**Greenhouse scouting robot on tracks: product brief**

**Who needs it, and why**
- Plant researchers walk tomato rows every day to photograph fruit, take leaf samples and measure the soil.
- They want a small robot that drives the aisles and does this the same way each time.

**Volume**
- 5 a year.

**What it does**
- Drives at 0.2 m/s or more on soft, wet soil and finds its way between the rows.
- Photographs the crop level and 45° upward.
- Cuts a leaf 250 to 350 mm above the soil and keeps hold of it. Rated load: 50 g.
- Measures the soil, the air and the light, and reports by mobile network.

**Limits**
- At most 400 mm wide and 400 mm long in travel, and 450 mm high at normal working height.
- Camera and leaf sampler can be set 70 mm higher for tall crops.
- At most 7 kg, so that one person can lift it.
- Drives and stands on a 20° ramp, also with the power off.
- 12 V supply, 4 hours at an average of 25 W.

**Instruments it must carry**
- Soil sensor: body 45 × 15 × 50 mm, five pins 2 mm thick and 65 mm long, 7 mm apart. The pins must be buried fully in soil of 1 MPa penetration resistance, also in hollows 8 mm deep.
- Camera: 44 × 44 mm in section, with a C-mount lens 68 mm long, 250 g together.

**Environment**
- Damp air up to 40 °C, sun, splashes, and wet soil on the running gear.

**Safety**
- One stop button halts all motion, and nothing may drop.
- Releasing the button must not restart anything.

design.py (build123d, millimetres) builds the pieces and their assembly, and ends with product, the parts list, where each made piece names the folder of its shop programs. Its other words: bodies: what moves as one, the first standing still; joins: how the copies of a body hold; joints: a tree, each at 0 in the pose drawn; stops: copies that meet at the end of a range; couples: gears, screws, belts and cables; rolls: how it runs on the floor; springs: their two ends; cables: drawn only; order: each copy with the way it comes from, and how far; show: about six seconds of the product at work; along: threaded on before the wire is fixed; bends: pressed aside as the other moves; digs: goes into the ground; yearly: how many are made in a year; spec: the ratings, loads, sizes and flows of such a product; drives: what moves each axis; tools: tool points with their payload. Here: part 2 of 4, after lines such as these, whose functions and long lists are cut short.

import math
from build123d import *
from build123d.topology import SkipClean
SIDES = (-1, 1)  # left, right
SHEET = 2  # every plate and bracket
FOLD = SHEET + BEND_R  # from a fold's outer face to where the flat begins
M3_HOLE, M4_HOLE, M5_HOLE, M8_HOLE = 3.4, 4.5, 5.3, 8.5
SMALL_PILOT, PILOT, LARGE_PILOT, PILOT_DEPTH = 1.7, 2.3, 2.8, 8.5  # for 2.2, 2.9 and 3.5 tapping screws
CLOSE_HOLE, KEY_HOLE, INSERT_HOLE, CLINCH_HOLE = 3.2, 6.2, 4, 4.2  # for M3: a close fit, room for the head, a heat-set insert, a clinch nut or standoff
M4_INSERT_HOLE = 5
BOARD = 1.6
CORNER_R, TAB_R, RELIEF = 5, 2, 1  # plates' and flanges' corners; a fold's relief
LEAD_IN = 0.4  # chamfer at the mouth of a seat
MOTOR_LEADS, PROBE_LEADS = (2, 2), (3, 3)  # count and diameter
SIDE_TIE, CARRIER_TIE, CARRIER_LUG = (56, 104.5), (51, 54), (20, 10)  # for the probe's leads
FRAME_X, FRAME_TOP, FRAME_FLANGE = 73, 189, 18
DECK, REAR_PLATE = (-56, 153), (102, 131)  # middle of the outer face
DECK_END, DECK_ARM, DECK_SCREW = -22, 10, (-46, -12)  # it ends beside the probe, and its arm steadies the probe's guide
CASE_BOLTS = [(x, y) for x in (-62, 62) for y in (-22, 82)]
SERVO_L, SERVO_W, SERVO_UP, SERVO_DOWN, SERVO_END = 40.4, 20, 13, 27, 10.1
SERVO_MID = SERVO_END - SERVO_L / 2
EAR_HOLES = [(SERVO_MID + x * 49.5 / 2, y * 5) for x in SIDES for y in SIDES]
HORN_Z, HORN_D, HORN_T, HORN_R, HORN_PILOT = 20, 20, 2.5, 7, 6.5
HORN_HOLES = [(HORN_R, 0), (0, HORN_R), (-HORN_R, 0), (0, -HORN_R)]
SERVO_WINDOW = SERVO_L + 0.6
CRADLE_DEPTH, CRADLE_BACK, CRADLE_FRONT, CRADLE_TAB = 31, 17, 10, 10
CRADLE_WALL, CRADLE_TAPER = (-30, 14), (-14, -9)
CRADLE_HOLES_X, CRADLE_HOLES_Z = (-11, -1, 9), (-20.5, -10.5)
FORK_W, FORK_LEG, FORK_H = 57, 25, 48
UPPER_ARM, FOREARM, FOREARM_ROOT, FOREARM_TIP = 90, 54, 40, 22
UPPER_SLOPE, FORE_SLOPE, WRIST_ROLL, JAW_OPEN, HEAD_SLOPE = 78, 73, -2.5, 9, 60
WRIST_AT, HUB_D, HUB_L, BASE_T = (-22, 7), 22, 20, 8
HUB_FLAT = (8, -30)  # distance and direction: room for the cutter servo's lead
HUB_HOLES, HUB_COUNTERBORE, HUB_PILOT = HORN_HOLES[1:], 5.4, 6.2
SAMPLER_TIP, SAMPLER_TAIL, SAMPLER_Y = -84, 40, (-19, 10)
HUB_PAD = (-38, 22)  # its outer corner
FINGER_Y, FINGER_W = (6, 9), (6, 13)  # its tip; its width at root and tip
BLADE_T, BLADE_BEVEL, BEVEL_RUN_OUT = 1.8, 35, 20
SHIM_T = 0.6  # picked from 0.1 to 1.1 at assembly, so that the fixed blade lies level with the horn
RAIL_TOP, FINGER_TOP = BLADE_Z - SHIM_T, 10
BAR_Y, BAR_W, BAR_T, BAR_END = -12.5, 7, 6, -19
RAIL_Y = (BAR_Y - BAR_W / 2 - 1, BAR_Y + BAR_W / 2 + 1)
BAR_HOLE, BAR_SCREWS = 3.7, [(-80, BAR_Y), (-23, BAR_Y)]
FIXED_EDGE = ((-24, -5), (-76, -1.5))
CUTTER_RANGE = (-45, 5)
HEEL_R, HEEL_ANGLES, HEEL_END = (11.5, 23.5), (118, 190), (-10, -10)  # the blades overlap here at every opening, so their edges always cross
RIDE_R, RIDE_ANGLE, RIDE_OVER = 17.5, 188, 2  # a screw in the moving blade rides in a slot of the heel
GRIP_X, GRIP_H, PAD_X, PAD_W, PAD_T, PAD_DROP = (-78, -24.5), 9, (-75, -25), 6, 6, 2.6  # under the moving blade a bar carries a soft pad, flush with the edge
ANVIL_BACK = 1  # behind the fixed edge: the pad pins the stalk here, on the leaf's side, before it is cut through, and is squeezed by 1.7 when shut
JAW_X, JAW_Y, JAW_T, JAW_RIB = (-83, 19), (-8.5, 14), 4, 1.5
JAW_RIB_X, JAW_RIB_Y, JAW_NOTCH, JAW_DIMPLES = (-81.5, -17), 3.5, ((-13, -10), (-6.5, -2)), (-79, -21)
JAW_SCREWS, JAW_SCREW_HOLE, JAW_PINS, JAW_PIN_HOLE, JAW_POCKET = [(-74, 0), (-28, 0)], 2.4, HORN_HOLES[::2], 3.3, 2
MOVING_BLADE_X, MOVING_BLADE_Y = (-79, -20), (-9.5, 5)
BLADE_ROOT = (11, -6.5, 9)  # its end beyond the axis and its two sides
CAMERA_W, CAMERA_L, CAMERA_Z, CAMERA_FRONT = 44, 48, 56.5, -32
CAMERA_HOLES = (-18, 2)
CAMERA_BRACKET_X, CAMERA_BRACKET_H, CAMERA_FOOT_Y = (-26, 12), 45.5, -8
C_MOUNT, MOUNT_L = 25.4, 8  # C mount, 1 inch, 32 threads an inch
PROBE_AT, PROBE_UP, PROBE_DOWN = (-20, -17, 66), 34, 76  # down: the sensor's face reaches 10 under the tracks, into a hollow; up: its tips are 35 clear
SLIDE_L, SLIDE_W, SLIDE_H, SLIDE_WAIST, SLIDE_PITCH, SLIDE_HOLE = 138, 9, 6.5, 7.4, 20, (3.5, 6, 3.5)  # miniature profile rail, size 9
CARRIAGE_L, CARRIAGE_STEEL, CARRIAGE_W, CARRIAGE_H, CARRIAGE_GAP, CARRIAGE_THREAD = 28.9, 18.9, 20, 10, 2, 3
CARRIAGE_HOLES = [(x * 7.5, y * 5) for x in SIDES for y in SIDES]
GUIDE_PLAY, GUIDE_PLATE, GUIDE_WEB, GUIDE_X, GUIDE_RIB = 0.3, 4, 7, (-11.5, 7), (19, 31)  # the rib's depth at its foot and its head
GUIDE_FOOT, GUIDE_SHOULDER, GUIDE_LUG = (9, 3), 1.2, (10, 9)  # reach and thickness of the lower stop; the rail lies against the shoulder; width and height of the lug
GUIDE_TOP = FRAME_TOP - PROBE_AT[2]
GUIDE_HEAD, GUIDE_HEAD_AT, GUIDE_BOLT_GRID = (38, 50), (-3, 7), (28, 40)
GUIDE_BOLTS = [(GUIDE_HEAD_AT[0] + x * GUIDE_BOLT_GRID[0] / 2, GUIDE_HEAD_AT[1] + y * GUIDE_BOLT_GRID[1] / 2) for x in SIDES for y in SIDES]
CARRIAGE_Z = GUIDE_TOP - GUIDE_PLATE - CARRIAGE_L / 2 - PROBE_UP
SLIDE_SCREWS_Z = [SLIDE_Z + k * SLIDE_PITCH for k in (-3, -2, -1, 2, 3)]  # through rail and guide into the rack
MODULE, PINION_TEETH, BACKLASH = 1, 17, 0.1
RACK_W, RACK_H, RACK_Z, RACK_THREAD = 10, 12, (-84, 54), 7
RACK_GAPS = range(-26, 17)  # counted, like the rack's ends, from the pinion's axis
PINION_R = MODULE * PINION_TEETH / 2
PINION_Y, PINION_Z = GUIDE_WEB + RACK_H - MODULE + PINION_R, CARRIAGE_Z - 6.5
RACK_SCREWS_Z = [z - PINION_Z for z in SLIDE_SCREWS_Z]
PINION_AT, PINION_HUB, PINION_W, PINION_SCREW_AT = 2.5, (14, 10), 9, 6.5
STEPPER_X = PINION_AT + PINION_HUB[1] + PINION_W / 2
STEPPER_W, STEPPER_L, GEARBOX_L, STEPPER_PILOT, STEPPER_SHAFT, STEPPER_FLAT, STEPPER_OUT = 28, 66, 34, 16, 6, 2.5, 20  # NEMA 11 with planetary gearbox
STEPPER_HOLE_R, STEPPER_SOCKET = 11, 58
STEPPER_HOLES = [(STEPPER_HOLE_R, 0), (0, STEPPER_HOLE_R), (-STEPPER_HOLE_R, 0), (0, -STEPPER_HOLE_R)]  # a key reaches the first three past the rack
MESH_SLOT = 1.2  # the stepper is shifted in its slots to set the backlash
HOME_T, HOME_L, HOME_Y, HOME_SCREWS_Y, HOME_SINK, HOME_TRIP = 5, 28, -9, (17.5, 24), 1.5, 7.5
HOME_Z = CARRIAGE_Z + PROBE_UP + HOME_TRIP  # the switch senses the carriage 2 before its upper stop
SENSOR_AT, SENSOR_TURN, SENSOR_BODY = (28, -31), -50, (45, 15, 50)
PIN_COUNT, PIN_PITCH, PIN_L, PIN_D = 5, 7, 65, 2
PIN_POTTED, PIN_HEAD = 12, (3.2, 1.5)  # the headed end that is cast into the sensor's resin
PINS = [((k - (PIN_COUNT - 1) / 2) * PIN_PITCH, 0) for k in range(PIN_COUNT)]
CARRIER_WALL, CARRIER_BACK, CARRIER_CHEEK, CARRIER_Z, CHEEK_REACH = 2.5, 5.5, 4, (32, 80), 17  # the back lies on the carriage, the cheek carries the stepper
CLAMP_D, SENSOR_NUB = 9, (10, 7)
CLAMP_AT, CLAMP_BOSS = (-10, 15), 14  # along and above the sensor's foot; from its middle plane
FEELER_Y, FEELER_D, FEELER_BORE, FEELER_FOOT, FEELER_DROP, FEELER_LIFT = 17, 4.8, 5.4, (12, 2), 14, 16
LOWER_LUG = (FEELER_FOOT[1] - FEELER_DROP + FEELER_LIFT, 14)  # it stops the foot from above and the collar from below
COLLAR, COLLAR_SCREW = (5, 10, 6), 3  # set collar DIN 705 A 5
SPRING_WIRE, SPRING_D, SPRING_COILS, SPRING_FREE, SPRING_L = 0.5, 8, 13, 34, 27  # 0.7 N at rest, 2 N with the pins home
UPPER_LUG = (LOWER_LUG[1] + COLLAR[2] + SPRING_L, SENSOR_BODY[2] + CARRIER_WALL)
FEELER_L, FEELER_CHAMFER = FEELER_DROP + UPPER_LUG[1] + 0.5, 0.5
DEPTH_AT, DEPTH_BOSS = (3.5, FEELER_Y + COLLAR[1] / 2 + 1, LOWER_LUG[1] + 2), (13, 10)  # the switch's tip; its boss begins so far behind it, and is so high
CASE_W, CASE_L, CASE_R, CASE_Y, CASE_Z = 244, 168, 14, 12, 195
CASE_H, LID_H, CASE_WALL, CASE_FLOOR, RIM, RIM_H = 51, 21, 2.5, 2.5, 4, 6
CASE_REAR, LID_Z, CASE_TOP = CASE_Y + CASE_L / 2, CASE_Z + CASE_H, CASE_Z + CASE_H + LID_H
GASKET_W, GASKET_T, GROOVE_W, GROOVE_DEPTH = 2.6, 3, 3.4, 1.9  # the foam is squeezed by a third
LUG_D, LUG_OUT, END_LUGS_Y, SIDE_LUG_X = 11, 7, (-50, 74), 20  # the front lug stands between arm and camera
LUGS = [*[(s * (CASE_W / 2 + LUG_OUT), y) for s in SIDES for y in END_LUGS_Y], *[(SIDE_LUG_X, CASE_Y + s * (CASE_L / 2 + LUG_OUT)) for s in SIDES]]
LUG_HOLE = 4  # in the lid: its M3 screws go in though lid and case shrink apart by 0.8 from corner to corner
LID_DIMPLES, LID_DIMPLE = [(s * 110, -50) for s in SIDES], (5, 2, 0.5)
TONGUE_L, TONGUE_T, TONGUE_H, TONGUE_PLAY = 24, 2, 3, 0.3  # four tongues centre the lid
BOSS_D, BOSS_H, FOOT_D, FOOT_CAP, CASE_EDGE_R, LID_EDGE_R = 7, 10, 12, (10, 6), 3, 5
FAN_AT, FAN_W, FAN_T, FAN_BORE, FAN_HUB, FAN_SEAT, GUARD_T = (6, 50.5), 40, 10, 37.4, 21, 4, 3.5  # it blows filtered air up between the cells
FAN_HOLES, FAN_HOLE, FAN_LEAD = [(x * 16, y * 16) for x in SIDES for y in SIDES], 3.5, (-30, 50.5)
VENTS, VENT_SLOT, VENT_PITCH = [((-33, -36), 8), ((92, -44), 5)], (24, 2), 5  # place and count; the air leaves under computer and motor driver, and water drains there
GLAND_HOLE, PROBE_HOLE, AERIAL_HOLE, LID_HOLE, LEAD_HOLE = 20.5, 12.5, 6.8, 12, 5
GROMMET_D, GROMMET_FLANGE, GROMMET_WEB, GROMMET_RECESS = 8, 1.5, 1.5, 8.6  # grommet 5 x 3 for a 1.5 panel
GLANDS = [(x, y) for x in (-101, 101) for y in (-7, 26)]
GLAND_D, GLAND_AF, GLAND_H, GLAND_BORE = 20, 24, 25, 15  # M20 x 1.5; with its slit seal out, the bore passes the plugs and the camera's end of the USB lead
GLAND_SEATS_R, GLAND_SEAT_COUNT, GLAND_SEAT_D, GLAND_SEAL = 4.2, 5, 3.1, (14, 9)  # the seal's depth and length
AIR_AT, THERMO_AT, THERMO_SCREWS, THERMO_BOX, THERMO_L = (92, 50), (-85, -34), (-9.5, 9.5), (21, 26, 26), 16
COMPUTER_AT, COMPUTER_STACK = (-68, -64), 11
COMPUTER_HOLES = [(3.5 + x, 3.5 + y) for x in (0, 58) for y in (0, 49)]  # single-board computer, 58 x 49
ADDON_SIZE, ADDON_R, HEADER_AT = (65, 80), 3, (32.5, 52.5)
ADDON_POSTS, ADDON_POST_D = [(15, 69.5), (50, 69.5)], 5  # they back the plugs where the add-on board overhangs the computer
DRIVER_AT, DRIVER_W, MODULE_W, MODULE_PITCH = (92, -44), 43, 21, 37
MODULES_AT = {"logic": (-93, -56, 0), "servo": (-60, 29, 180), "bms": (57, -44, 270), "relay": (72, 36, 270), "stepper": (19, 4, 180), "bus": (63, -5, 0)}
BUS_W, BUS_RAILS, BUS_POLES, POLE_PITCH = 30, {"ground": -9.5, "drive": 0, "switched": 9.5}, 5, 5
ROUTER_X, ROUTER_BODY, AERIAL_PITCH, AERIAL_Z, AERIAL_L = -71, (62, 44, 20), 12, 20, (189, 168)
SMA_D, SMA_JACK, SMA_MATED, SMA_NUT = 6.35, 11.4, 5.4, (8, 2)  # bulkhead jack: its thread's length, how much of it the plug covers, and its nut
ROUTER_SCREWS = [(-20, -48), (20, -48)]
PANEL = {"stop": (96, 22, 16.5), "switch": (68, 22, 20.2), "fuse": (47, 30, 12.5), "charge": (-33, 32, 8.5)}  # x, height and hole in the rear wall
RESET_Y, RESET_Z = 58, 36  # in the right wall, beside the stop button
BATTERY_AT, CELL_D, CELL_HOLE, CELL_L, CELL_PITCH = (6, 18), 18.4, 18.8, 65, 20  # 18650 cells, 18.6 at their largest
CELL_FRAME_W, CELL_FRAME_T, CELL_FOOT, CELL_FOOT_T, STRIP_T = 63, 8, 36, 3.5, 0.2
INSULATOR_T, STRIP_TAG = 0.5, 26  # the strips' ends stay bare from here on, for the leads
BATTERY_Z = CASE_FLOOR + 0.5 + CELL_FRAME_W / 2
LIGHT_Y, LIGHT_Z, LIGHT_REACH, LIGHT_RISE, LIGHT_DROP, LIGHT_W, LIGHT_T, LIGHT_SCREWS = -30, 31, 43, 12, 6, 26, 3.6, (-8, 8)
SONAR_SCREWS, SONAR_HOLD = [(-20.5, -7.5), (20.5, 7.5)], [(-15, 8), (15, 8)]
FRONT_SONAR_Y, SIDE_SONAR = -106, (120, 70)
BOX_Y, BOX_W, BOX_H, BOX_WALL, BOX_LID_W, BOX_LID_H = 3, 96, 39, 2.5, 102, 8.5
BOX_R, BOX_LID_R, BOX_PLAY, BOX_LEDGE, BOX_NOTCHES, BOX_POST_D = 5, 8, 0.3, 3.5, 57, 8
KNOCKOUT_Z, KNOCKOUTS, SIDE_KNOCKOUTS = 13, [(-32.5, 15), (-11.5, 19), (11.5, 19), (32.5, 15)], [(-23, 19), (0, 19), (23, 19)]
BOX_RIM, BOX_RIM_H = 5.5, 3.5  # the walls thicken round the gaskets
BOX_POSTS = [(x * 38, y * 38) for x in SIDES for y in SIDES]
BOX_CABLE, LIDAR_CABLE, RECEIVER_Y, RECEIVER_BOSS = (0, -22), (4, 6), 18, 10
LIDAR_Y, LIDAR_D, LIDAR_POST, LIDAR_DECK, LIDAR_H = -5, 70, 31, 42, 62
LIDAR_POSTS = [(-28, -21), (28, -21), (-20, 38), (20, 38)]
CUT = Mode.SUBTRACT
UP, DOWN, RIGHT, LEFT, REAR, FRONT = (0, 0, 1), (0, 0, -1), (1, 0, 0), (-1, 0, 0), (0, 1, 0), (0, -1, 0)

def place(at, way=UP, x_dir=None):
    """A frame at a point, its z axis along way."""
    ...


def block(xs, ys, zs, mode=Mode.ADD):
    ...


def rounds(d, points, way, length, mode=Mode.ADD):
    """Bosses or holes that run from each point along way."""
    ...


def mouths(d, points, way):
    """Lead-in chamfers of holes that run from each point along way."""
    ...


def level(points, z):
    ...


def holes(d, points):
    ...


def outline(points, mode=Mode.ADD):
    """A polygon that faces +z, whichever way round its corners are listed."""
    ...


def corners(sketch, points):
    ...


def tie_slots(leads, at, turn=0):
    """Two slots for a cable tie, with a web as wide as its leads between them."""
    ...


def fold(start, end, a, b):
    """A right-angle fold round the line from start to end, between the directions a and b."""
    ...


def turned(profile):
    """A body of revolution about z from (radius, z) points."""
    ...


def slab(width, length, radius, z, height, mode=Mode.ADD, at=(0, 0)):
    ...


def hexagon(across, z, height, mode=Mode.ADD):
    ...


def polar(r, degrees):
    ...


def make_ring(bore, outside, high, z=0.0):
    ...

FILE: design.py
def servo_channel(tabs, ear_holes, wall, pivots, back_holes):
    """A channel that holds servos: tabs for their ears on one side, a wall for the pivots' standoffs on the other."""
    y, low = FOLD - CRADLE_BACK, FOLD - CRADLE_DEPTH
    first, last, (narrow, wide) = tabs[0][0], tabs[-1][1], CRADLE_TAPER
    with BuildSketch(Plane.XZ.offset(CRADLE_BACK)) as back:
        outline([(wall[0], low), (wall[1], low), (wall[1], narrow), (last, wide), (last, -FOLD), (first, -FOLD), (first, wide), (wall[0], narrow)])
        for (_, a), (b, _) in zip(tabs, tabs[1:]):
            with Locations(((a + b) / 2, -FOLD)):
                RectangleRounded(b - a, 2 * SHEET, RELIEF, mode=CUT)
        holes(M3_HOLE, back_holes)
    extrude(back.sketch, amount=-SHEET)
    for spans, z, way, d, drilled in ((tabs, 0, 1, M3_HOLE, ear_holes), ([wall], -CRADLE_DEPTH, -1, CLINCH_HOLE, pivots)):
        for a, b in spans:
            fold((a, y, z - way * FOLD), (b, y, z - way * FOLD), FRONT, (0, 0, way))
        with BuildSketch(Plane.XY.offset(z)) as flange:
            for a, b in spans:
                outline([(a, y), (b, y), (b, CRADLE_FRONT), (a, CRADLE_FRONT)])
            fillet(flange.vertices().group_by(Axis.Y)[-1], TAB_R)
            holes(d, drilled)
        extrude(flange.sketch, amount=-way * SHEET)


NEAR_TAB = (SERVO_MID + SERVO_WINDOW / 2, SERVO_END + CRADLE_TAB)
FAR_TAB = (SERVO_END - SERVO_L - CRADLE_TAB, SERVO_MID - SERVO_WINDOW / 2)


def make_cradle():
    with BuildPart() as cradle:
        servo_channel([FAR_TAB, NEAR_TAB], EAR_HOLES, CRADLE_WALL, [(0, 0)], [(x, z) for x in CRADLE_HOLES_X for z in CRADLE_HOLES_Z])
    return cradle.part


def make_upper_arm():
    """The elbow servo sits at the origin, the shoulder servo faces it."""
    tabs = [(-UPPER_ARM - NEAR_TAB[1], -UPPER_ARM - NEAR_TAB[0]), (-UPPER_ARM - FAR_TAB[1], FAR_TAB[1]), NEAR_TAB]
    with BuildPart() as arm:
        servo_channel(tabs, EAR_HOLES + [(-UPPER_ARM - x, y) for x, y in EAR_HOLES], (-UPPER_ARM - CRADLE_WALL[1], CRADLE_WALL[1]),
                      [(0, 0), (-UPPER_ARM, 0)], [(-UPPER_ARM / 2, z) for z in CRADLE_HOLES_Z])
    return arm.part


def make_camera_bracket():
    (a, b), back = CAMERA_BRACKET_X, CAMERA_W / 2 + SHEET
    with BuildPart() as bracket:
        with BuildSketch() as foot:
            outline([(a, FOLD - back), (b, FOLD - back), (b, FORK_LEG / 2), (-FORK_LEG / 2, FORK_LEG / 2), (a, CAMERA_FOOT_Y)])
            fillet(foot.vertices().group_by(Axis.Y)[-1], CORNER_R)
            holes(HORN_PILOT, [(0, 0)])
            holes(CLOSE_HOLE, HORN_HOLES)
        extrude(amount=SHEET)
        fold((a, FOLD - back, FOLD), (b, FOLD - back, FOLD), DOWN, FRONT)
        with BuildSketch(Plane.XZ.offset(back)) as upright:
            outline([(a, FOLD), (b, FOLD), (b, CAMERA_BRACKET_H), (a, CAMERA_BRACKET_H)])
            fillet(upright.vertices().group_by(Axis.Y)[-1], CORNER_R)
            holes(M3_HOLE, [(x, CAMERA_Z - HORN_Z) for x in CAMERA_HOLES])
        extrude(amount=-SHEET)
    return bracket.part


def make_camera():
    """The optical axis is z; the body's front is z = 0; it is screwed on at -y."""
    half = CAMERA_W / 2
    with BuildPart() as camera:
        with BuildSketch() as section:
            Rectangle(CAMERA_W, CAMERA_W)
            chamfer(section.vertices(), 3.5)
        extrude(amount=-CAMERA_L)
        extrude(camera.faces().sort_by(Axis.Z)[0], amount=4, taper=45)
        with BuildSketch(Plane.XY.offset(-4), Plane.XY.offset(4 - CAMERA_L)) as seams:  # of the end caps
            Rectangle(CAMERA_W + 2, CAMERA_W + 2)
            add(offset(section.sketch, -0.5, kind=Kind.INTERSECTION, mode=Mode.PRIVATE), mode=CUT)
        extrude(amount=0.5, mode=CUT)
        block((-1, 17), (half - 0.4, half), (-7, 7 - CAMERA_L), CUT)  # field for the type plate
        for x in (-3, -12):  # cooling grooves
            block((x, x + 1), (half - 0.8, half), (-4, 4.5 - CAMERA_L), CUT)
        turned([(C_MOUNT / 2, 0), (16, 0), (16, 4), (15, 4), (15, MOUNT_L), (C_MOUNT / 2, MOUNT_L)])
        rounds(5, [(-16.5, 8, 0), (16.5, 8, 0)], UP, 4)  # back-focus screws
        rounds(3, [(0, -half, CAMERA_FRONT - x) for x in CAMERA_HOLES], REAR, 7, CUT)
        block((2, 8), (-6, 6), (-CAMERA_L - 4, -CAMERA_L + 2), CUT)  # USB socket
    return camera.part


def make_lens():
    """Its flange is z = 0."""
    with BuildPart() as lens:
        turned([(0, -4), (C_MOUNT / 2, -4), (C_MOUNT / 2, 0), (15, 0), (15, 3), (14, 3), (14, 15), (21, 25), (21, 27), (21.8, 27.5), (21.8, 35), (21, 35.5), (21, 37), (21.5, 37),
                (21.5, 62), (21, 62), (21, 63.5), (21.5, 63.5), (21.5, 67), (20.5, 68), (19, 68), (19, 65), (15.8, 63.5), (15.8, 63), (16.5, 63), (16.5, 62), (0, 62)])
        with Locations((0, 0, 43.5)):
            with PolarLocations(21.5, 30):
                Box(1.2, 1.6, 10, mode=CUT)  # grip of the focus ring
        with Locations((0, 0, 31.25)):
            with PolarLocations(21.8, 60):
                Box(0.6, 0.8, 6.5, mode=CUT)  # knurl of the iris ring
    return lens.part


def make_front_glass():
    with BuildPart() as glass:
        with BuildSketch(Plane.XZ):
            with BuildLine():
                Polyline((0, 66), (0, 62), (16.5, 62), (16.5, 63), (15.8, 63))  # its rim lies under the barrel's retaining lip
                TangentArc((0, 66), (15.8, 63), tangent=(1, 0))
            make_face()
        revolve(axis=Axis.Z)
    return glass.part


# Leaf sampler

def make_wrist_hub():
    with BuildPart() as hub:
        with BuildSketch():
            Circle(HUB_D / 2)
            holes(M3_HOLE, HUB_HOLES)
            with Locations(Location(polar(*HUB_FLAT), HUB_FLAT[1])):
                Rectangle(HUB_D, HUB_D, align=(Align.MIN, Align.CENTER), mode=CUT)
        extrude(amount=HUB_L)
        Hole(HUB_PILOT / 2)  # centres on the horn's screw
        mouths(HUB_PILOT, [(0, 0, 0)], UP)
    return hub.part


def make_sampler_base():
    (low, high), (under, over), (pad_x, pad_y) = RAIL_Y, SAMPLER_Y, HUB_PAD
    near, far, floor = -SERVO_MID - SERVO_WINDOW / 2, -SERVO_MID + SERVO_WINDOW / 2, -SERVO_W / 2 - 0.3
    rounded = [(SAMPLER_TAIL, under), (SAMPLER_TAIL, over), HUB_PAD, (pad_x, high)]
    hub_holes = [(WRIST_AT[0] + x, WRIST_AT[1] + y) for x, y in HUB_HOLES]
    with BuildPart() as base:
        with BuildSketch(Plane.XY.offset(-BASE_T)) as plan:
            outline([(SAMPLER_TIP, low), (BAR_END, low), (BAR_END + low - under, under), *rounded[:2], (far, over), (far, floor), (near, floor), (near, pad_y), *rounded[2:], (SAMPLER_TIP, high)])
            fillet(corners(plan, rounded), TAB_R)
        extrude(amount=BASE_T)
        block((SAMPLER_TIP, BAR_END), RAIL_Y, (-BASE_T, RAIL_TOP))  # carries the fixed blade
        with BuildSketch(Plane.XY.offset(-BASE_T)):  # the anvil
            outline([(SAMPLER_TIP, high), (FIXED_EDGE[0][0], high), *[(x, y - ANVIL_BACK) for x, y in FIXED_EDGE]])
        extrude(amount=BASE_T + RAIL_TOP)
        with BuildSketch(Plane.XY.offset(-BASE_T)):  # keeps the leaf from slipping off the tip
            outline([(SAMPLER_TIP, high), (SAMPLER_TIP + FINGER_W[0], high), *[(SAMPLER_TIP + FINGER_W[1], y) for y in FINGER_Y], (SAMPLER_TIP, FINGER_Y[1])])
        extrude(amount=BASE_T + FINGER_TOP)
        rounds(LARGE_PILOT, level(BAR_SCREWS, RAIL_TOP), DOWN, 10, CUT)
        rounds(LARGE_PILOT, [(-x, y, 0) for x, y in EAR_HOLES], DOWN, BASE_T, CUT)
        with Locations(*hub_holes):
            CounterBoreHole(M3_HOLE / 2, KEY_HOLE / 2, HUB_COUNTERBORE, BASE_T)
    return base.part


def make_blade_shim():
    with BuildPart() as shim:
        with BuildSketch():
            with Locations(((SAMPLER_TIP + BAR_END) / 2, BAR_Y)):
                RectangleRounded(BAR_END - SAMPLER_TIP, RAIL_Y[1] - RAIL_Y[0], 1)
            holes(BAR_HOLE, BAR_SCREWS)
        extrude(amount=SHIM_T)
    return shim.part


def make_blade_bar():
    with BuildPart() as bar:
        with BuildSketch():
            with Locations(((SAMPLER_TIP + BAR_END) / 2, BAR_Y)):
                RectangleRounded(BAR_END - SAMPLER_TIP, BAR_W, 1.5)
            holes(BAR_HOLE, BAR_SCREWS)
        extrude(amount=BAR_T)
    return bar.part


def make_grip_bar():
    """z = 0 lies on the moving blade's underside."""
    (tip, root), face, back_edge = GRIP_X, MOVING_BLADE_Y[0] + PAD_W, MOVING_BLADE_Y[1]
    with BuildPart() as bar:
        slab(root - tip, back_edge - face, 0.5, -GRIP_H, GRIP_H, at=((tip + root) / 2, (face + back_edge) / 2))
        rounds(SMALL_PILOT, level(JAW_SCREWS, 0), DOWN, GRIP_H, CUT)
    return bar.part


def make_leaf_pad():
    with BuildPart() as pad:
        block(PAD_X, (MOVING_BLADE_Y[0], MOVING_BLADE_Y[0] + PAD_W), (0, PAD_T))
    return pad.part


RIDE_AT = polar(RIDE_R, RIDE_ANGLE)


def make_jaw():
    (tip, tail), (low, high) = JAW_X, JAW_Y
    with BuildPart() as jaw:
        slab(tail - tip, high - low, 1, 0, JAW_T, at=((tip + tail) / 2, (low + high) / 2))
        chamfer(jaw.edges().group_by(Axis.Z)[-1], 0.6)
        block(JAW_RIB_X, (low, JAW_RIB_Y), (0, JAW_T + JAW_RIB))  # backs the blade
        block(*JAW_NOTCH, (JAW_T - JAW_RIB, JAW_T), CUT)
        for x in JAW_DIMPLES:
            block((x - 1, x + 1), (-0.8, 0.8), (JAW_T, JAW_T + JAW_RIB), CUT)
        rounds(M3_HOLE, [(0, 0, 0)], UP, JAW_T, CUT)
        rounds(JAW_SCREW_HOLE, level(JAW_SCREWS, 0), UP, JAW_T + JAW_RIB, CUT)
        rounds(KEY_HOLE, [(*RIDE_AT, 0)], UP, JAW_POCKET, CUT)
        rounds(JAW_PIN_HOLE, level(JAW_PINS, 0), UP, JAW_POCKET, CUT)  # driving pins
        mouths(JAW_PIN_HOLE, level(JAW_PINS, 0), UP)
    return jaw.part


def bevel(edge, z, way):
    """Grinds a cutting edge that lies at height z; the metal is left of the edge's direction."""
    a, b = (Vector(*p, z) for p in edge)
    run, rise = BLADE_T / math.tan(math.radians(BLADE_BEVEL)), Vector(0, 0, way * BLADE_T)
    wedge = Face(Wire.make_polygon([a, a + Vector(UP).cross((b - a).normalized()) * run + rise, a + rise]))
    add(Solid.extrude(wedge, b - a), mode=CUT)


def run_out(root, tip):
    """The wheel's path along an edge: it plunges at the root and runs out past the tip."""
    beyond = Vector(tip) + (Vector(tip) - Vector(root)).normalized() * BEVEL_RUN_OUT
    return (root, (beyond.X, beyond.Y))


MOVING_EDGE = tuple((x, MOVING_BLADE_Y[0]) for x in MOVING_BLADE_X)
FIXED_BEVEL, MOVING_BEVEL = run_out(*FIXED_EDGE), run_out(*MOVING_EDGE[::-1])[::-1]


def make_fixed_blade(ground=True):
    (root, tip), (low, high), (inner, outer), (top, throat) = FIXED_EDGE, RAIL_Y, HEEL_R, HEEL_ANGLES
    opened, shut = (RIDE_ANGLE - JAW_OPEN + turn for turn in CUTTER_RANGE)
    with BuildLine() as ride:
        CenterArc((0, 0), RIDE_R, opened - RIDE_OVER, shut - opened + 2 * RIDE_OVER)
    with BuildPart() as blade:
        with BuildSketch() as plan:
            outline([(SAMPLER_TIP, low), (BAR_END, low), HEEL_END, (0, 0), polar(outer, throat), root, tip, (SAMPLER_TIP, high)])
            with BuildLine():  # the heel
                CenterArc((0, 0), outer, top, throat - top)
                Polyline(polar(outer, throat), (0, 0), polar(outer, top))
            make_face()
            Circle(inner, mode=CUT)
            fillet(corners(plan, [polar(r, top) for r in HEEL_R]), TAB_R)
            SlotArc(ride.line.edge(), M3_HOLE, mode=CUT)
            holes(BAR_HOLE, BAR_SCREWS)
        extrude(amount=BLADE_T)
        if ground:
            bevel(FIXED_BEVEL, BLADE_T, -1)
    return blade.part


def make_moving_blade(ground=True):
    (tip, root), back_edge, (end, low, high) = MOVING_BLADE_X, MOVING_BLADE_Y[1], BLADE_ROOT
    rounded = [(end, low), (end, high), (root, high), (tip, back_edge)]
    with BuildPart() as blade:
        with BuildSketch() as plan:
            outline([*MOVING_EDGE, (root, low), *rounded])
            fillet(corners(plan, rounded), TAB_R)
            holes(CLOSE_HOLE, [*JAW_PINS, RIDE_AT, (0, 0)])
            holes(JAW_SCREW_HOLE, JAW_SCREWS)
        extrude(amount=BLADE_T)
        if ground:
            bevel(MOVING_BEVEL, 0, 1)
    return blade.part


# Soil probe

BRACE = Vector(*DECK_SCREW, DECK[1]) - Vector(PROBE_AT)


def make_probe_guide():
    left, (foot, head), under = GUIDE_X[0], GUIDE_RIB, GUIDE_TOP - GUIDE_PLATE
    stop = CARRIAGE_Z - PROBE_DOWN - CARRIAGE_L / 2
    bottom, (lug_w, lug_h) = stop - GUIDE_FOOT[1], GUIDE_LUG
    with BuildPart() as guide:
        block(GUIDE_X, (0, GUIDE_WEB), (bottom, under))
        with BuildSketch(Plane.YZ.offset(left)):  # the rack lies against this rib
            outline([(0, bottom), (foot, bottom), (foot, BRACE.Z), (head, under), (0, under)])
        extrude(amount=-left - RACK_W / 2 - GUIDE_PLAY)
        block((left, -SLIDE_W / 2 - 0.1), (-GUIDE_SHOULDER, 0), (bottom, under))
        block(GUIDE_X, (-GUIDE_FOOT[0], 0), (bottom, stop))  # foot and head stop the carriage
        slab(*GUIDE_HEAD, 3, under, GUIDE_PLATE, at=GUIDE_HEAD_AT)
        block((BRACE.X - lug_w / 2, left), (BRACE.Y - lug_w / 2, BRACE.Y + lug_w / 2), (BRACE.Z, BRACE.Z + lug_h))  # it stands on the deck plate
        rounds(PILOT, [BRACE], UP, lug_h, CUT)
        rounds(M3_HOLE, level(GUIDE_BOLTS, under), UP, GUIDE_PLATE, CUT)
        rounds(M3_HOLE, [(0, 0, z) for z in SLIDE_SCREWS_Z], REAR, GUIDE_WEB, CUT)
        rounds(PILOT, [(left, HOME_Y + y, HOME_Z) for y in HOME_SCREWS_Y], RIGHT, -left, CUT)
    return guide.part


def slide_section(play):
    """The rail's section with its two ball tracks, grown by the play."""
    wide, narrow = SLIDE_W / 2 + play, SLIDE_WAIST / 2 + play
    half = [(wide, 0), (wide, 2.9), (narrow, 3.8), (narrow, 4.4), (wide, 5.2), (wide, SLIDE_H + play)]
    with BuildSketch(Plane.XZ) as section:
        outline([*half, *[(-x, z) for x, z in half[::-1]]])
    return section.sketch


def make_probe_rail():
    """Its seat is z = 0; it runs along y."""
    hole, head, sink = SLIDE_HOLE
    with BuildPart() as rail:
        extrude(slide_section(0), amount=SLIDE_L / 2, both=True)
        with Locations((0, 0, SLIDE_H)):
            with GridLocations(0, SLIDE_PITCH, 1, SLIDE_L // SLIDE_PITCH + 1):
                CounterBoreHole(hole / 2, head / 2, sink)
    return rail.part


def make_probe_carriage():
    with BuildPart() as carriage:
        for width, length, top in ((CARRIAGE_W, CARRIAGE_STEEL, CARRIAGE_H), (CARRIAGE_W - 0.6, CARRIAGE_L, CARRIAGE_H - 0.4)):  # block and end caps
            block((-width / 2, width / 2), (-length / 2, length / 2), (CARRIAGE_GAP, top))
        extrude(slide_section(0.05), amount=CARRIAGE_L, both=True, mode=CUT)
        rounds(3, level(CARRIAGE_HOLES, CARRIAGE_H), DOWN, CARRIAGE_THREAD, CUT)
    return carriage.part


def make_rack():
    pitch, line, slope = math.pi * MODULE, RACK_H - MODULE, math.tan(math.radians(20))
    half = lambda y: pitch / 4 + BACKLASH / 2 + (y - line) * slope
    root = line - 1.25 * MODULE
    with BuildPart() as rack:
        block((-RACK_W / 2, RACK_W / 2), (0, RACK_H), RACK_Z)
        with BuildSketch(Plane.YZ):
            with Locations(*[(0, k * pitch) for k in RACK_GAPS]):
                outline([(root, -half(root)), (RACK_H, -half(RACK_H)), (RACK_H, half(RACK_H)), (root, half(root))])
        extrude(amount=RACK_W, both=True, mode=CUT)
        rounds(3, [(0, 0, z) for z in RACK_SCREWS_Z], REAR, RACK_THREAD, CUT)
        rounds(2.5, [(0, 0, z) for z in RACK_SCREWS_Z], REAR, RACK_THREAD + 1, CUT)
    return rack.part


def make_pinion():
    (hub_d, hub_l), base = PINION_HUB, PINION_R * math.cos(math.radians(20))
    tip, root, bore = PINION_R + MODULE, PINION_R - 1.25 * MODULE, STEPPER_SHAFT / 2
    involute = lambda r: math.degrees(math.tan(math.acos(base / r)) - math.acos(base / r))
    half = lambda r: math.degrees((math.pi * MODULE / 2 - BACKLASH) / 2 / PINION_R) + involute(PINION_R) - involute(r)
    radii = [base + (tip - base) * k / 5 for k in range(6)]
    with BuildSketch() as flanks:
        with BuildLine():
            for s in SIDES:
                Spline(*[polar(r, s * half(r)) for r in radii])
            ThreePointArc(polar(tip, -half(tip)), (tip, 0), polar(tip, half(tip)))
            Polyline(polar(base, half(base)), polar(root - 0.5, half(base)), polar(root - 0.5, -half(base)), polar(base, -half(base)))
        make_face()
    with BuildPart() as pinion:
        with BuildSketch(Plane.XY.offset(hub_l)):
            Circle(root)
            with PolarLocations(0, PINION_TEETH):
                add(flanks.sketch)
        extrude(amount=PINION_W)
        turned([(0, 0), (hub_d / 2 - 0.4, 0), (hub_d / 2, 0.4), (hub_d / 2, hub_l), (0, hub_l)])
        Hole(bore)
        rounds(3, [(0, 0, PINION_SCREW_AT)], LEFT, hub_d, CUT)  # M3 set screw
    return pinion.part


SENSOR = Location(SENSOR_AT, SENSOR_TURN)
DEPTH_SWITCH = SENSOR * place(DEPTH_AT, REAR, DOWN)

def make_probe_carrier():
    (length, thick, high), (low, top), face = SENSOR_BODY, CARRIER_Z, -CARRIAGE_H - CARRIER_BACK
    clamp, way = (SENSOR * Pos(CLAMP_AT[0], -CLAMP_BOSS, CLAMP_AT[1])).position, polar(1, SENSOR_TURN + 90)
    front, rear = SENSOR_AT[1] + CORNER_R, PINION_Y + CHEEK_REACH
    with BuildPart() as carrier:
        slab(length + 2 * CARRIER_WALL, thick + 2 * CARRIER_WALL, 4.5, 0, high + CARRIER_WALL, at=SENSOR)
        rounds(CLAMP_D, [clamp], way, CLAMP_BOSS)
        with BuildSketch(Plane.XZ.offset(CARRIAGE_H)):  # the back
            outline([(STEPPER_X, low), (STEPPER_X, top), (-CARRIAGE_W / 2 - 1, top), (-CARRIAGE_W / 2 - 1, high), (CARRIAGE_W / 2, low)])
        extrude(amount=CARRIER_BACK)
        with BuildSketch(Plane.YZ.offset(STEPPER_X)) as cheek:
            outline([(front, low), (rear, 2 * PINION_Z - top), (rear, top), (face, top), (front, high)])
            fillet(cheek.vertices().group_by(Axis.X)[-1], CORNER_R)
            with Locations((PINION_Y, PINION_Z)):
                SlotCenterToCenter(MESH_SLOT, STEPPER_PILOT + GUIDE_PLAY, mode=CUT)
                with GridLocations(0, 2 * STEPPER_HOLE_R, 1, 2):
                    SlotCenterToCenter(MESH_SLOT, CLOSE_HOLE, mode=CUT)
                SlotCenterToCenter(2 * STEPPER_HOLE_R + MESH_SLOT, CLOSE_HOLE, mode=CUT)
        extrude(amount=-CARRIER_CHEEK)
        with BuildSketch(Plane.YZ.offset(STEPPER_X)):  # the leads are tied to this lug
            with Locations(CARRIER_TIE):
                RectangleRounded(*CARRIER_LUG, TAB_R)
            tie_slots(PROBE_LEADS, CARRIER_TIE)
        extrude(amount=-SHEET)
        for under, over in (LOWER_LUG, UPPER_LUG):  # they guide the feeler
            with BuildSketch(Plane(SENSOR).offset(under)):
                with Locations((0, FEELER_Y / 2)):
                    SlotCenterToCenter(FEELER_Y, COLLAR[1], rotation=90)
                holes(FEELER_BORE, [(0, FEELER_Y)])
            extrude(amount=over - under)
        with BuildSketch(Plane(DEPTH_SWITCH)):  # the depth switch's boss
            outline([(s * DEPTH_BOSS[1] / 2, y) for s, y in zip((-1, 1, 1, -1), (DEPTH_BOSS[0], DEPTH_BOSS[0], HOME_L, HOME_L))])
        extrude(amount=-DEPTH_AT[1])
        with Locations(DEPTH_SWITCH):
            rounds(PILOT, [(0, y, 0) for y in HOME_SCREWS_Y], DOWN, PILOT_DEPTH, CUT)
        with Locations(SENSOR):
            mouths(FEELER_BORE, [(0, FEELER_Y, under) for under, _ in (LOWER_LUG, UPPER_LUG)], UP)
        slab(length + 2 * GUIDE_PLAY, thick + 2 * GUIDE_PLAY, 2, 0, high, CUT, SENSOR)  # its roof pushes the sensor into the soil
        chamfer(carrier.faces().sort_by(Axis.Z)[0].inner_wires()[0].edges(), 2 * LEAD_IN)
        rounds(SENSOR_NUB[0] + 1, [(*SENSOR_AT, high)], UP, CARRIER_WALL, CUT)
        rounds(INSERT_HOLE, [clamp], way, 4, CUT)
        rounds(M3_HOLE, [clamp], way, CLAMP_BOSS, CUT)
        rounds(M3_HOLE, [(x, face, CARRIAGE_Z + z) for x, z in CARRIAGE_HOLES], REAR, CARRIER_BACK, CUT)
    return carrier.part


def make_feeler():
    """Its sole is z = 0."""
    (foot, thick), r, edge = FEELER_FOOT, FEELER_D / 2, FEELER_CHAMFER
    with BuildPart() as feeler:
        turned([(0, 0), (foot / 2, 0), (foot / 2, thick), (r, thick), (r, FEELER_L - edge), (r - edge, FEELER_L), (0, FEELER_L)])
    return feeler.part


def make_feeler_spring():
    return make_ring(SPRING_D - 2 * SPRING_WIRE, SPRING_D, SPRING_L)


def make_set_collar():
    bore, outside, high = COLLAR
    with BuildPart() as collar:
        add(make_ring(bore, outside, high))
        rounds(COLLAR_SCREW, [(0, 0, high / 2)], RIGHT, outside, CUT)
    return collar.part


def make_soil_sensor():
    length, thick, high = SENSOR_BODY
    with BuildPart() as sensor:
        slab(length, thick, 2, 0, high)
        turned([(0, high), (SENSOR_NUB[0] / 2, high), (SENSOR_NUB[0] / 2 - 1, high + SENSOR_NUB[1]), (0, high + SENSOR_NUB[1])])
        rounds(PIN_D, [(x, y, 0) for x, y in PINS], UP, PIN_POTTED, CUT)
        rounds(PIN_HEAD[0], [(x, y, PIN_POTTED) for x, y in PINS], UP, PIN_HEAD[1], CUT)
    return sensor.part


def make_soil_pin():
    with BuildPart() as pin:
        turned([(0, PIN_POTTED), (PIN_D / 2, PIN_POTTED), (PIN_D / 2, 7 - PIN_L), (0.2, -PIN_L), (0, -PIN_L)])
        rounds(PIN_HEAD[0], [(0, 0, PIN_POTTED)], UP, PIN_HEAD[1])
    return pin.part


def make_stepper():
    with BuildPart() as motor:
        rounds(STEPPER_W, [(0, 0, 0)], DOWN, GEARBOX_L)
        with BuildSketch(Plane.XY.offset(-GEARBOX_L)) as section:
            Rectangle(STEPPER_W + 0.2, STEPPER_W + 0.2)
            chamfer(section.vertices(), 3)
        extrude(amount=GEARBOX_L - STEPPER_L)
        rounds(STEPPER_PILOT, [(0, 0, 0)], UP, 2)
        rounds(STEPPER_SHAFT + 0.05, [(0, 0, 2)], DOWN, 16, CUT)
        rounds(3, level(STEPPER_HOLES, 0), DOWN, 5, CUT)
        block((-6, 6), (STEPPER_W / 2, STEPPER_W / 2 + 5), (-STEPPER_SOCKET - 3, 3 - STEPPER_SOCKET))  # socket
    return motor.part


def make_stepper_shaft():
    with BuildPart() as shaft:
        rounds(STEPPER_SHAFT - 0.02, [(0, 0, -14)], UP, 14 + STEPPER_OUT)
        chamfer(shaft.edges().sort_by(Axis.Z)[-1], 0.3)
        block((-3, 3), (STEPPER_FLAT, 3), (STEPPER_OUT - 15, STEPPER_OUT), CUT)
    return shaft.part


def make_proximity_switch():
    """It senses at y = 0, through the face that it is screwed down on."""
    with BuildPart() as switch:
        block((-5, 5), (0, HOME_L), (0, HOME_T))
        with Locations(*[(0, y, HOME_T) for y in HOME_SCREWS_Y]):
            CounterBoreHole(1.6, 2.9, HOME_SINK)
    return switch.part


# Case: z = 0 is the underside of its floor

DRIVER_HOLES = [(x * MODULE_PITCH / 2, y * MODULE_PITCH / 2) for x in SIDES for y in SIDES]
MODULE_HOLES = [(x * MODULE_PITCH / 2, 0) for x in SIDES]
DRIVER = Pos(*DRIVER_AT, BOSS_H)
MODULES = {name: Location((x, y, BOSS_H), turn) for name, (x, y, turn) in MODULES_AT.items()}
ROUTER = Pos(ROUTER_X, CASE_REAR - CASE_WALL, BOSS_H)
COMPUTER = Pos(*COMPUTER_AT, BOSS_H)
CELL_FRAMES_Y = (BATTERY_AT[1], BATTERY_AT[1] + CELL_L - CELL_FRAME_T)
BOARD_SCREWS = [tuple((frame * Pos(p)).position)[:2] for frames, points in (([DRIVER], DRIVER_HOLES), (MODULES.values(), MODULE_HOLES), ([ROUTER], ROUTER_SCREWS)) for frame in frames for p in points]
BATTERY_SCREWS = [(BATTERY_AT[0] + s * CELL_FOOT, y + CELL_FRAME_T / 2) for y in CELL_FRAMES_Y for s in SIDES]
COMPUTER_SCREWS = [(COMPUTER_AT[0] + x, COMPUTER_AT[1] + y) for x, y in COMPUTER_HOLES]
HOLDER_SCREWS = [*[(s * (SIDE_SONAR[0] - depth), SIDE_SONAR[1] + y) for s in SIDES for y, depth in SONAR_HOLD], *[(THERMO_AT[0], THERMO_AT[1] + y) for y in THERMO_SCREWS]]


def case_plan(grow, z, height, mode=Mode.ADD):
    slab(CASE_W + 2 * grow, CASE_L + 2 * grow, CASE_R + grow, z, height, mode, (0, CASE_Y))


def band(width, size, radius, middle, y=0):
    """A band round a rounded rectangle, its middle so far outside it."""
    with BuildSketch() as ring:
        with Locations((0, y)):
            for grow, mode in ((middle + width / 2, Mode.ADD), (middle - width / 2, CUT)):
                RectangleRounded(size[0] + 2 * grow, size[1] + 2 * grow, radius + grow, mode=mode)
    return ring.sketch


def gasket_ring(width):
    return band(width, (CASE_W, CASE_L), CASE_R, (RIM - CASE_WALL) / 2, CASE_Y)


def box_ring(width):
    return band(width, (BOX_W, BOX_W), BOX_R, -BOX_RIM / 2)


def lug_plan():
    with BuildSketch() as lugs:
        for x, y in LUGS:
            with Locations((x, y)):
                inward = (-math.copysign(LUG_OUT, x), 0) if abs(x) > CASE_W / 2 else (0, -math.copysign(LUG_OUT, y))
                with Locations(Vector(inward) / 2):
                    SlotCenterToCenter(LUG_OUT, LUG_D, rotation=90 * (inward[0] == 0))
    return lugs.sketch


def grommet_seat(at, way, wall):
    rounds(GROMMET_RECESS, [at], way, wall - GROMMET_WEB, CUT)
    rounds(LEAD_HOLE, [at], way, wall, CUT)


def make_case():
    side, feet = CASE_W / 2, FRAME_TOP + SHEET - CASE_Z
    with BuildPart() as case:
        case_plan(0, 0, CASE_H)
        fillet(case.edges().group_by(Axis.Z)[0], CASE_EDGE_R)
        case_plan(RIM, CASE_H - RIM_H, RIM_H)
        extrude(lug_plan().moved(Pos(0, 0, CASE_H)), amount=-2 * RIM_H)
        case_plan(-CASE_WALL, CASE_FLOOR, CASE_H, CUT)
        extrude(gasket_ring(GROOVE_W).moved(Pos(0, 0, CASE_H)), amount=-GROOVE_DEPTH, mode=CUT)
        rounds(INSERT_HOLE, level(LUGS, CASE_H), DOWN, 7, CUT)
        mouths(INSERT_HOLE, level(LUGS, CASE_H), DOWN)
        rounds(FOOT_D, level(CASE_BOLTS, 0), DOWN, -feet)
        rounds(FOOT_CAP[0], level(CASE_BOLTS, 0), UP, FOOT_CAP[1])
        rounds(M4_INSERT_HOLE, level(CASE_BOLTS, feet), UP, 8, CUT)
        mouths(M4_INSERT_HOLE, level(CASE_BOLTS, feet), UP)
        slab(FAN_W + 1, FAN_W + 1, 4, -FAN_SEAT, FAN_SEAT, at=FAN_AT)
        rounds(FAN_BORE, [(*FAN_AT, CASE_FLOOR)], DOWN, CASE_FLOOR + FAN_SEAT, CUT)
        rounds(PILOT, [(FAN_AT[0] + x, FAN_AT[1] + y, CASE_FLOOR) for x, y in FAN_HOLES], DOWN, CASE_FLOOR + FAN_SEAT, CUT)
        with BuildSketch():
            for centre, count in VENTS:
                with Locations(centre):
                    with GridLocations(VENT_PITCH, 0, count, 1):
                        SlotOverall(*VENT_SLOT, rotation=90)
        extrude(amount=CASE_FLOOR, mode=CUT)
        rounds(BOSS_D, level(BOARD_SCREWS + BATTERY_SCREWS + COMPUTER_SCREWS, CASE_FLOOR), UP, BOSS_H - CASE_FLOOR)
        rounds(PILOT, level(BOARD_SCREWS + BATTERY_SCREWS, BOSS_H), DOWN, PILOT_DEPTH, CUT)
        rounds(ADDON_POST_D, [(COMPUTER_AT[0] + x, COMPUTER_AT[1] + y, CASE_FLOOR) for x, y in ADDON_POSTS], UP, BOSS_H + BOARD + COMPUTER_STACK - CASE_FLOOR)
        rounds(3.5, level(COMPUTER_SCREWS, BOSS_H), DOWN, 6, CUT)
        mouths(3.5, level(COMPUTER_SCREWS, BOSS_H), DOWN)
        for d, points in ((GLAND_HOLE, GLANDS), (PROBE_HOLE, [AIR_AT]), (M3_HOLE, HOLDER_SCREWS)):
            rounds(d, level(points, 0), UP, CASE_FLOOR, CUT)
            mouths(d, level(points, 0), UP)
        for x, z, d in [*PANEL.values(), *[(ROUTER_X + k * AERIAL_PITCH, AERIAL_Z, AERIAL_HOLE) for k in (-1, 0, 1)]]:
            rounds(d, [(x, CASE_REAR, z)], FRONT, CASE_WALL, CUT)
            mouths(d, [(x, CASE_REAR, z)], FRONT)
        rounds(PROBE_HOLE, [(side, RESET_Y, RESET_Z)], LEFT, CASE_WALL, CUT)
        mouths(PROBE_HOLE, [(side, RESET_Y, RESET_Z)], LEFT)
        light = [(side, LIGHT_Y + y, LIGHT_Z) for y in LIGHT_SCREWS]
        rounds(BOSS_D, light, LEFT, 8)
        rounds(PILOT, light, LEFT, 6.5, CUT)
        grommet_seat((side, LIGHT_Y, LIGHT_Z), LEFT, CASE_WALL)
        for at in (THERMO_AT, FAN_LEAD):
            grommet_seat((*at, 0), UP, CASE_FLOOR)
    return case.part


def make_gasket():
    with BuildPart() as gasket:
        extrude(gasket_ring(GASKET_W), amount=GASKET_T)
    return gasket.part


def make_box_gasket():
    with BuildPart() as gasket:
        extrude(box_ring(GASKET_W), amount=GASKET_T)
    return gasket.part


def make_case_lid():
    with BuildPart() as lid:
        case_plan(0, 0, LID_H)
        fillet(lid.edges().group_by(Axis.Z)[-1], LID_EDGE_R)
        case_plan(RIM, 0, RIM_H)
        extrude(lug_plan(), amount=RIM_H)
        case_plan(-CASE_WALL, 0, LID_H - CASE_WALL, CUT)
        fillet(lid.faces().filter_by(Plane.XY).sort_by(Axis.Z)[-2].edges(), LID_EDGE_R - CASE_WALL)
        for way, reach in ((LEFT, CASE_W / 2), (RIGHT, CASE_W / 2), (FRONT, CASE_L / 2), (REAR, CASE_L / 2)):
            wall, back = reach - CASE_WALL, reach - CASE_WALL - TONGUE_PLAY - TONGUE_T
            with BuildSketch(Plane((0, CASE_Y, 0), x_dir=way, z_dir=Vector(way).cross(Vector(UP)))):
                outline([(wall, 0), (wall - TONGUE_PLAY, 0), (wall - TONGUE_PLAY, 1 - TONGUE_H), (wall - TONGUE_PLAY - 1, -TONGUE_H), (back, -TONGUE_H), (back, TONGUE_H), (wall, RIM_H)])
            extrude(amount=TONGUE_L / 2, both=True)
        with BuildSketch(Plane.XY.offset(LID_H)):
            with Locations(*LID_DIMPLES):
                SlotOverall(*LID_DIMPLE[:2])
        extrude(amount=-LID_DIMPLE[2], mode=CUT)
        rounds(LUG_HOLE, level(LUGS, 0), UP, RIM_H, CUT)
        rounds(M3_HOLE, [(x, BOX_Y + y, 0) for x, y in BOX_POSTS], UP, LID_H, CUT)
        rounds(LID_HOLE, [(BOX_CABLE[0], BOX_Y + BOX_CABLE[1], 0)], UP, LID_H, CUT)
    return lid.part


BOX_MOUTH = BOX_H - BOX_WALL - 0.2  # the lid stands on its posts, just clear of the walls


def make_junction_box():
    half = BOX_W / 2
    with BuildPart() as box:
        slab(BOX_W, BOX_W, BOX_R, 0, BOX_MOUTH)
        slab(BOX_LID_W - 2, BOX_LID_W - 2, BOX_LID_R - 2, BOX_H - BOX_LID_H - BOX_LEDGE, BOX_WALL)
        slab(BOX_W - 2 * BOX_RIM, BOX_W - 2 * BOX_RIM, BOX_R - BOX_WALL, BOX_WALL, BOX_H, CUT)
        slab(BOX_W - 2 * BOX_WALL, BOX_W - 2 * BOX_WALL, BOX_R - BOX_WALL, BOX_RIM_H, BOX_MOUTH - 2 * BOX_RIM_H, CUT)
        for z in (0, BOX_MOUTH - GROOVE_DEPTH):
            extrude(box_ring(GROOVE_W).moved(Pos(0, 0, z)), amount=GROOVE_DEPTH, mode=CUT)
        for way, knockouts in ((FRONT, KNOCKOUTS), (REAR, KNOCKOUTS), (LEFT, SIDE_KNOCKOUTS), (RIGHT, SIDE_KNOCKOUTS)):
            wall = Plane(Vector(way) * half + Vector(0, 0, KNOCKOUT_Z), x_dir=Vector(UP).cross(Vector(way)), z_dir=way)
            with BuildSketch(wall):  # beads round the cable entries
                Rectangle(knockouts[-1][0] - knockouts[0][0], 1.2)
                for x, d in knockouts:
                    with Locations((x, 0)):
                        Circle(d / 2 + 1)
                        Rectangle(1.2, d + 4)
                        Circle(d / 2, mode=CUT)
            extrude(amount=0.8)
            with BuildSketch(wall):  # tear lines for smaller cables
                for x, d in knockouts:
                    with Locations((x, 0)):
                        for r in (0.33 * d, 0.17 * d):
                            Circle(r)
                            Circle(r - 0.9, mode=CUT)
            extrude(amount=-0.7, mode=CUT)
        receiver = [(x, RECEIVER_Y) for x, _ in MODULE_HOLES]
        rounds(BOSS_D, level(receiver, BOX_WALL), UP, RECEIVER_BOSS - BOX_WALL)
        rounds(PILOT, level(receiver, RECEIVER_BOSS), DOWN, PILOT_DEPTH, CUT)
        rounds(M3_HOLE, level(BOX_POSTS, 0), UP, BOX_WALL, CUT)
        rounds(LID_HOLE, [(*BOX_CABLE, 0)], UP, BOX_WALL, CUT)
    return box.part


def make_junction_lid():
    """z = 0 is its top."""
    with BuildPart() as lid:
        slab(BOX_LID_W, BOX_LID_W, BOX_LID_R, -BOX_LID_H, BOX_LID_H)
        fillet(lid.edges().group_by(Axis.Z)[-1], BOX_WALL)
        slab(BOX_W + 2 * BOX_PLAY, BOX_W + 2 * BOX_PLAY, BOX_R + BOX_PLAY, -BOX_LID_H, BOX_LID_H - BOX_WALL, CUT)
        chamfer(lid.faces().sort_by(Axis.Z)[0].inner_wires()[0].edges(), LEAD_IN)
        with Locations((0, 0, -BOX_LID_H)):  # notches for a blade
            with GridLocations(BOX_NOTCHES, BOX_LID_W, 2, 2):
                Box(10, 3, 3, mode=CUT)
        rounds(BOX_POST_D, level(BOX_POSTS, -BOX_WALL), DOWN, BOX_H - 2 * BOX_WALL)
        rounds(PILOT, level(BOX_POSTS, BOX_WALL - BOX_H), UP, 9.5, CUT)
        rounds(M3_HOLE, [(x, LIDAR_Y + y, 0) for x, y in LIDAR_POSTS], DOWN, BOX_WALL, CUT)
        grommet_seat((*LIDAR_CABLE, -BOX_WALL), UP, BOX_WALL)
    return lid.part


def make_lidar_base():
    with BuildPart() as base:
        with BuildSketch(Plane.XY.offset(LIDAR_POST)) as deck:
            Circle(LIDAR_D / 2 - 1)
            outline([(-30, 16), (30, 16), (23, 43), (9, 59), (-9, 59), (-23, 43)])
            with Locations(*LIDAR_POSTS):
                Circle(3.5)
        extrude(amount=6)
        turned([(0, LIDAR_POST + 6), (LIDAR_D / 2, LIDAR_POST + 6), (LIDAR_D / 2, LIDAR_POST + 8), (LIDAR_D / 2 - 1.5, LIDAR_POST + 8), (LIDAR_D / 2 - 1.5, LIDAR_DECK - 1.5), (LIDAR_D / 2, LIDAR_DECK - 1.5), (LIDAR_D / 2, LIDAR_DECK), (0, LIDAR_DECK)])
        rounds(7, level(LIDAR_POSTS, 0), UP, LIDAR_POST)
        rounds(3, level(LIDAR_POSTS, 0), UP, 8, CUT)
        rounds(30, [(0, 42, LIDAR_POST)], DOWN, 15)  # its motor
        rounds(14, [(0, 48, LIDAR_POST + 6)], UP, 5)  # and pulley
        block((-20, 20), (-18, 20), (LIDAR_POST - 2, LIDAR_POST))
        rounds(20.1, [(0, 0, LIDAR_DECK)], DOWN, 8, CUT)
    return base.part


def make_lidar_head():
    low = LIDAR_DECK + 0.8
    with BuildPart() as head:
        turned([(0, LIDAR_DECK - 8), (10, LIDAR_DECK - 8), (10, low), (LIDAR_D / 2, low), (LIDAR_D / 2, LIDAR_H - 1), (LIDAR_D / 2 - 1, LIDAR_H), (0, LIDAR_H)])
        for x, d in ((-13, 8), (12, 12)):  # laser and receiver
            rounds(d, [(x, 24, (low + LIDAR_H) / 2)], REAR, 15, CUT)
    return head.part


def make_aerial(length):
    """Its socket lies along y; the blade rises along z."""
    with BuildPart() as aerial:
        for z, width, thick in ((-5, 11, 9), (55, 11, 7), (95, 7, 6), (length - 8, 5.5, 5), (length, 5.5, 2)):
            with BuildSketch(Plane.XY.offset(z)):
                with Locations((0, 13.3 + (5 - thick) / 2 * (thick < 5))):
                    RectangleRounded(width, thick, 0.8)
        loft(ruled=True)
        rounds(9.5, [(0, 0, 0)], REAR, 10.5)
        rounds(SMA_D, [(0, 0, 0)], REAR, SMA_MATED, CUT)
    return aerial.part


def make_router():
    width, length, high = ROUTER_BODY
    with BuildPart() as router:
        slab(width, length, 2, 0, high, at=(0, -length / 2))
        block((-26, 26), (-length - 8, -length), (0, BOARD))
        rounds(3.2, level(ROUTER_SCREWS, 0), UP, BOARD, CUT)
        rounds(SMA_D, [(k * AERIAL_PITCH, 0, AERIAL_Z - BOSS_H) for k in (-1, 0, 1)], REAR, SMA_JACK)
        block((-6, 6), (8 - length, 13 - length), (high - 8, high), CUT)  # USB socket
    return router.part


def make_computer():
    with BuildPart() as computer:
        slab(85, 56, 3, 0, BOARD, at=(42.5, 28))
        rounds(2.7, level(COMPUTER_HOLES, 0), UP, BOARD, CUT)
        for xs, ys, high in (((7.1, 57.9), (50, 55), 2.4), ((22, 37), (25, 40), 7), ((69.5, 87), (2.5, 15.5), 16), ((69.5, 87), (20.5, 33.5), 16),
                             ((66, 87), (38, 54), 13.5), ((7, 16), (0, 7), 3.2), ((22.5, 43), (0, 7), 3), ((50, 57), (0, 12), 6)):  # header, processor, USB, network, supply, video, sound
            block(xs, ys, (BOARD, BOARD + high))
    return computer.part


def make_addon_board():
    with BuildPart() as board:
        slab(*ADDON_SIZE, ADDON_R, 0, BOARD, at=(ADDON_SIZE[0] / 2, ADDON_SIZE[1] / 2))
        rounds(2.7, level(COMPUTER_HOLES, 0), UP, BOARD, CUT)
    return board.part


def make_driver():
    with BuildPart() as driver:
        slab(DRIVER_W, DRIVER_W, 2, 0, BOARD)
        rounds(3.2, level(DRIVER_HOLES, 0), UP, BOARD, CUT)
        block((-11.5, 11.5), (5, 21), (BOARD, 24))  # heat sink
        with Locations((0, 16, 13)):
            with GridLocations(4.4, 0, 5, 1):
                Box(2.6, 10, 22, mode=CUT)
        for xs, ys in (((-21, -13), (-8, 2)), ((13, 21), (-8, 2)), ((-13, 2), (-21, -13)), ((3, 14), (-20, -15))):  # terminals and signal plug
            block(xs, ys, (BOARD, 11))
        rounds(8, [(-6, -5, BOARD), (6, -5, BOARD)], UP, 11)
    return driver.part


def make_module(parts, cans=(), width=MODULE_W):
    """A small board with a screw hole at each end of its parts."""
    with BuildPart() as module:
        slab(DRIVER_W, width, 2, 0, BOARD)
        rounds(3.2, level(MODULE_HOLES, 0), UP, BOARD, CUT)
        for xs, ys, high in parts:
            block(xs, ys, (BOARD, BOARD + high))
        if cans:
            rounds(7, level(cans, BOARD), UP, 10)
    return module.part


TERMINALS = [((-15, -9), (-5, 5), 9), ((9, 15), (-5, 5), 9)]
THREE_POLES = ((-15, -9), (-7.5, 7.5), 9)


def make_converter():
    return make_module([*TERMINALS, ((-6, 6), (-10, 2), 7)], [(-4, 6.5), (4, 6.5)])


def make_battery_board():
    return make_module([THREE_POLES, TERMINALS[1], ((-7, -1), (-9, 1), 2.4), ((1, 7), (-9, 1), 2.4), ((-6, 6), (4, 10), 7)])


def make_relay():
    return make_module([THREE_POLES, TERMINALS[1], ((-8, 8), (-9.5, 9.5), 15)])


def make_stepper_driver():
    return make_module([*TERMINALS, ((-4.5, 4.5), (-9, 0), 8), ((-6, 6), (4, 10), 7)])


def make_distribution_board():
    half = BUS_POLES * POLE_PITCH / 2
    return make_module([((-half, half), (y - 3.8, y + 3.8), 9) for y in BUS_RAILS.values()], width=BUS_W)


def make_receiver():
    return make_module([((-9, 9), (-9, 9), 7), ((10, 14), (-5, 5), 5)])


def make_cell():
    r = CELL_D / 2
    with BuildPart() as cell:
        turned([(0, 0), (r - 0.4, 0), (r, 0.5), (r, CELL_L - 1.7), (r - 0.4, CELL_L - 1.2), (3.3, CELL_L - 1.2), (3.3, CELL_L), (0, CELL_L)])
    return cell.part


def make_cell_frame():
    foot = BOSS_H - BATTERY_Z
    with BuildPart() as frame:
        with BuildSketch():
            RectangleRounded(CELL_FRAME_W, CELL_FRAME_W, CORNER_R)
            with Locations((0, foot + CELL_FOOT_T / 2)):
                Rectangle(2 * CELL_FOOT + 8, CELL_FOOT_T)
            with GridLocations(CELL_PITCH, CELL_PITCH, 3, 3):
                Circle(CELL_HOLE / 2, mode=CUT)
        extrude(amount=CELL_FRAME_T)
        chamfer([e for e in frame.edges().filter_by(GeomType.CIRCLE) if e.radius > CELL_D / 2], 0.3)
        rounds(M3_HOLE, [(s * CELL_FOOT, foot, CELL_FRAME_T / 2) for s in SIDES], REAR, CELL_FOOT_T, CUT)
    return frame.part


def make_pack_insulator():
    half = CELL_FRAME_W / 2
    with BuildPart() as cover:
        slab(half + STRIP_TAG, CELL_FRAME_W, CORNER_R, 0, INSULATOR_T, at=((STRIP_TAG - half) / 2, 0))
    return cover.part


def make_strip(rows):
    with BuildPart() as strip:
        with BuildSketch():
            with GridLocations(0, CELL_PITCH, 1, rows):
                Rectangle(2 * CELL_PITCH + 20, 8)
            with GridLocations(CELL_PITCH, 0, 3, 1):
                Rectangle(8, (rows - 1) * CELL_PITCH + 8)
        extrude(amount=STRIP_T)
    return strip.part


GLAND_SEATS = [polar(GLAND_SEATS_R, 360 * k / GLAND_SEAT_COUNT) for k in range(GLAND_SEAT_COUNT)]


def make_gland():
    r, cap = GLAND_D / 2, GLAND_AF / 2 - 0.3
    with BuildPart() as gland:
        turned([(0, -9), (r, -9), (r, 10), (cap, 10), (cap, GLAND_H - 4), (cap - 2.5, GLAND_H), (0, GLAND_H)])
        hexagon(GLAND_AF, 0, 5.5)
        hexagon(GLAND_AF, 9, 8)
        rounds(GLAND_BORE, [(0, 0, GLAND_SEAL[0])], DOWN, GLAND_H, CUT)
        rounds(GLAND_BORE, [(0, 0, sum(GLAND_SEAL))], UP, GLAND_H, CUT)
        rounds(GLAND_SEAT_D, level(GLAND_SEATS, GLAND_SEAL[0]), UP, GLAND_SEAL[1], CUT)
    return gland.part
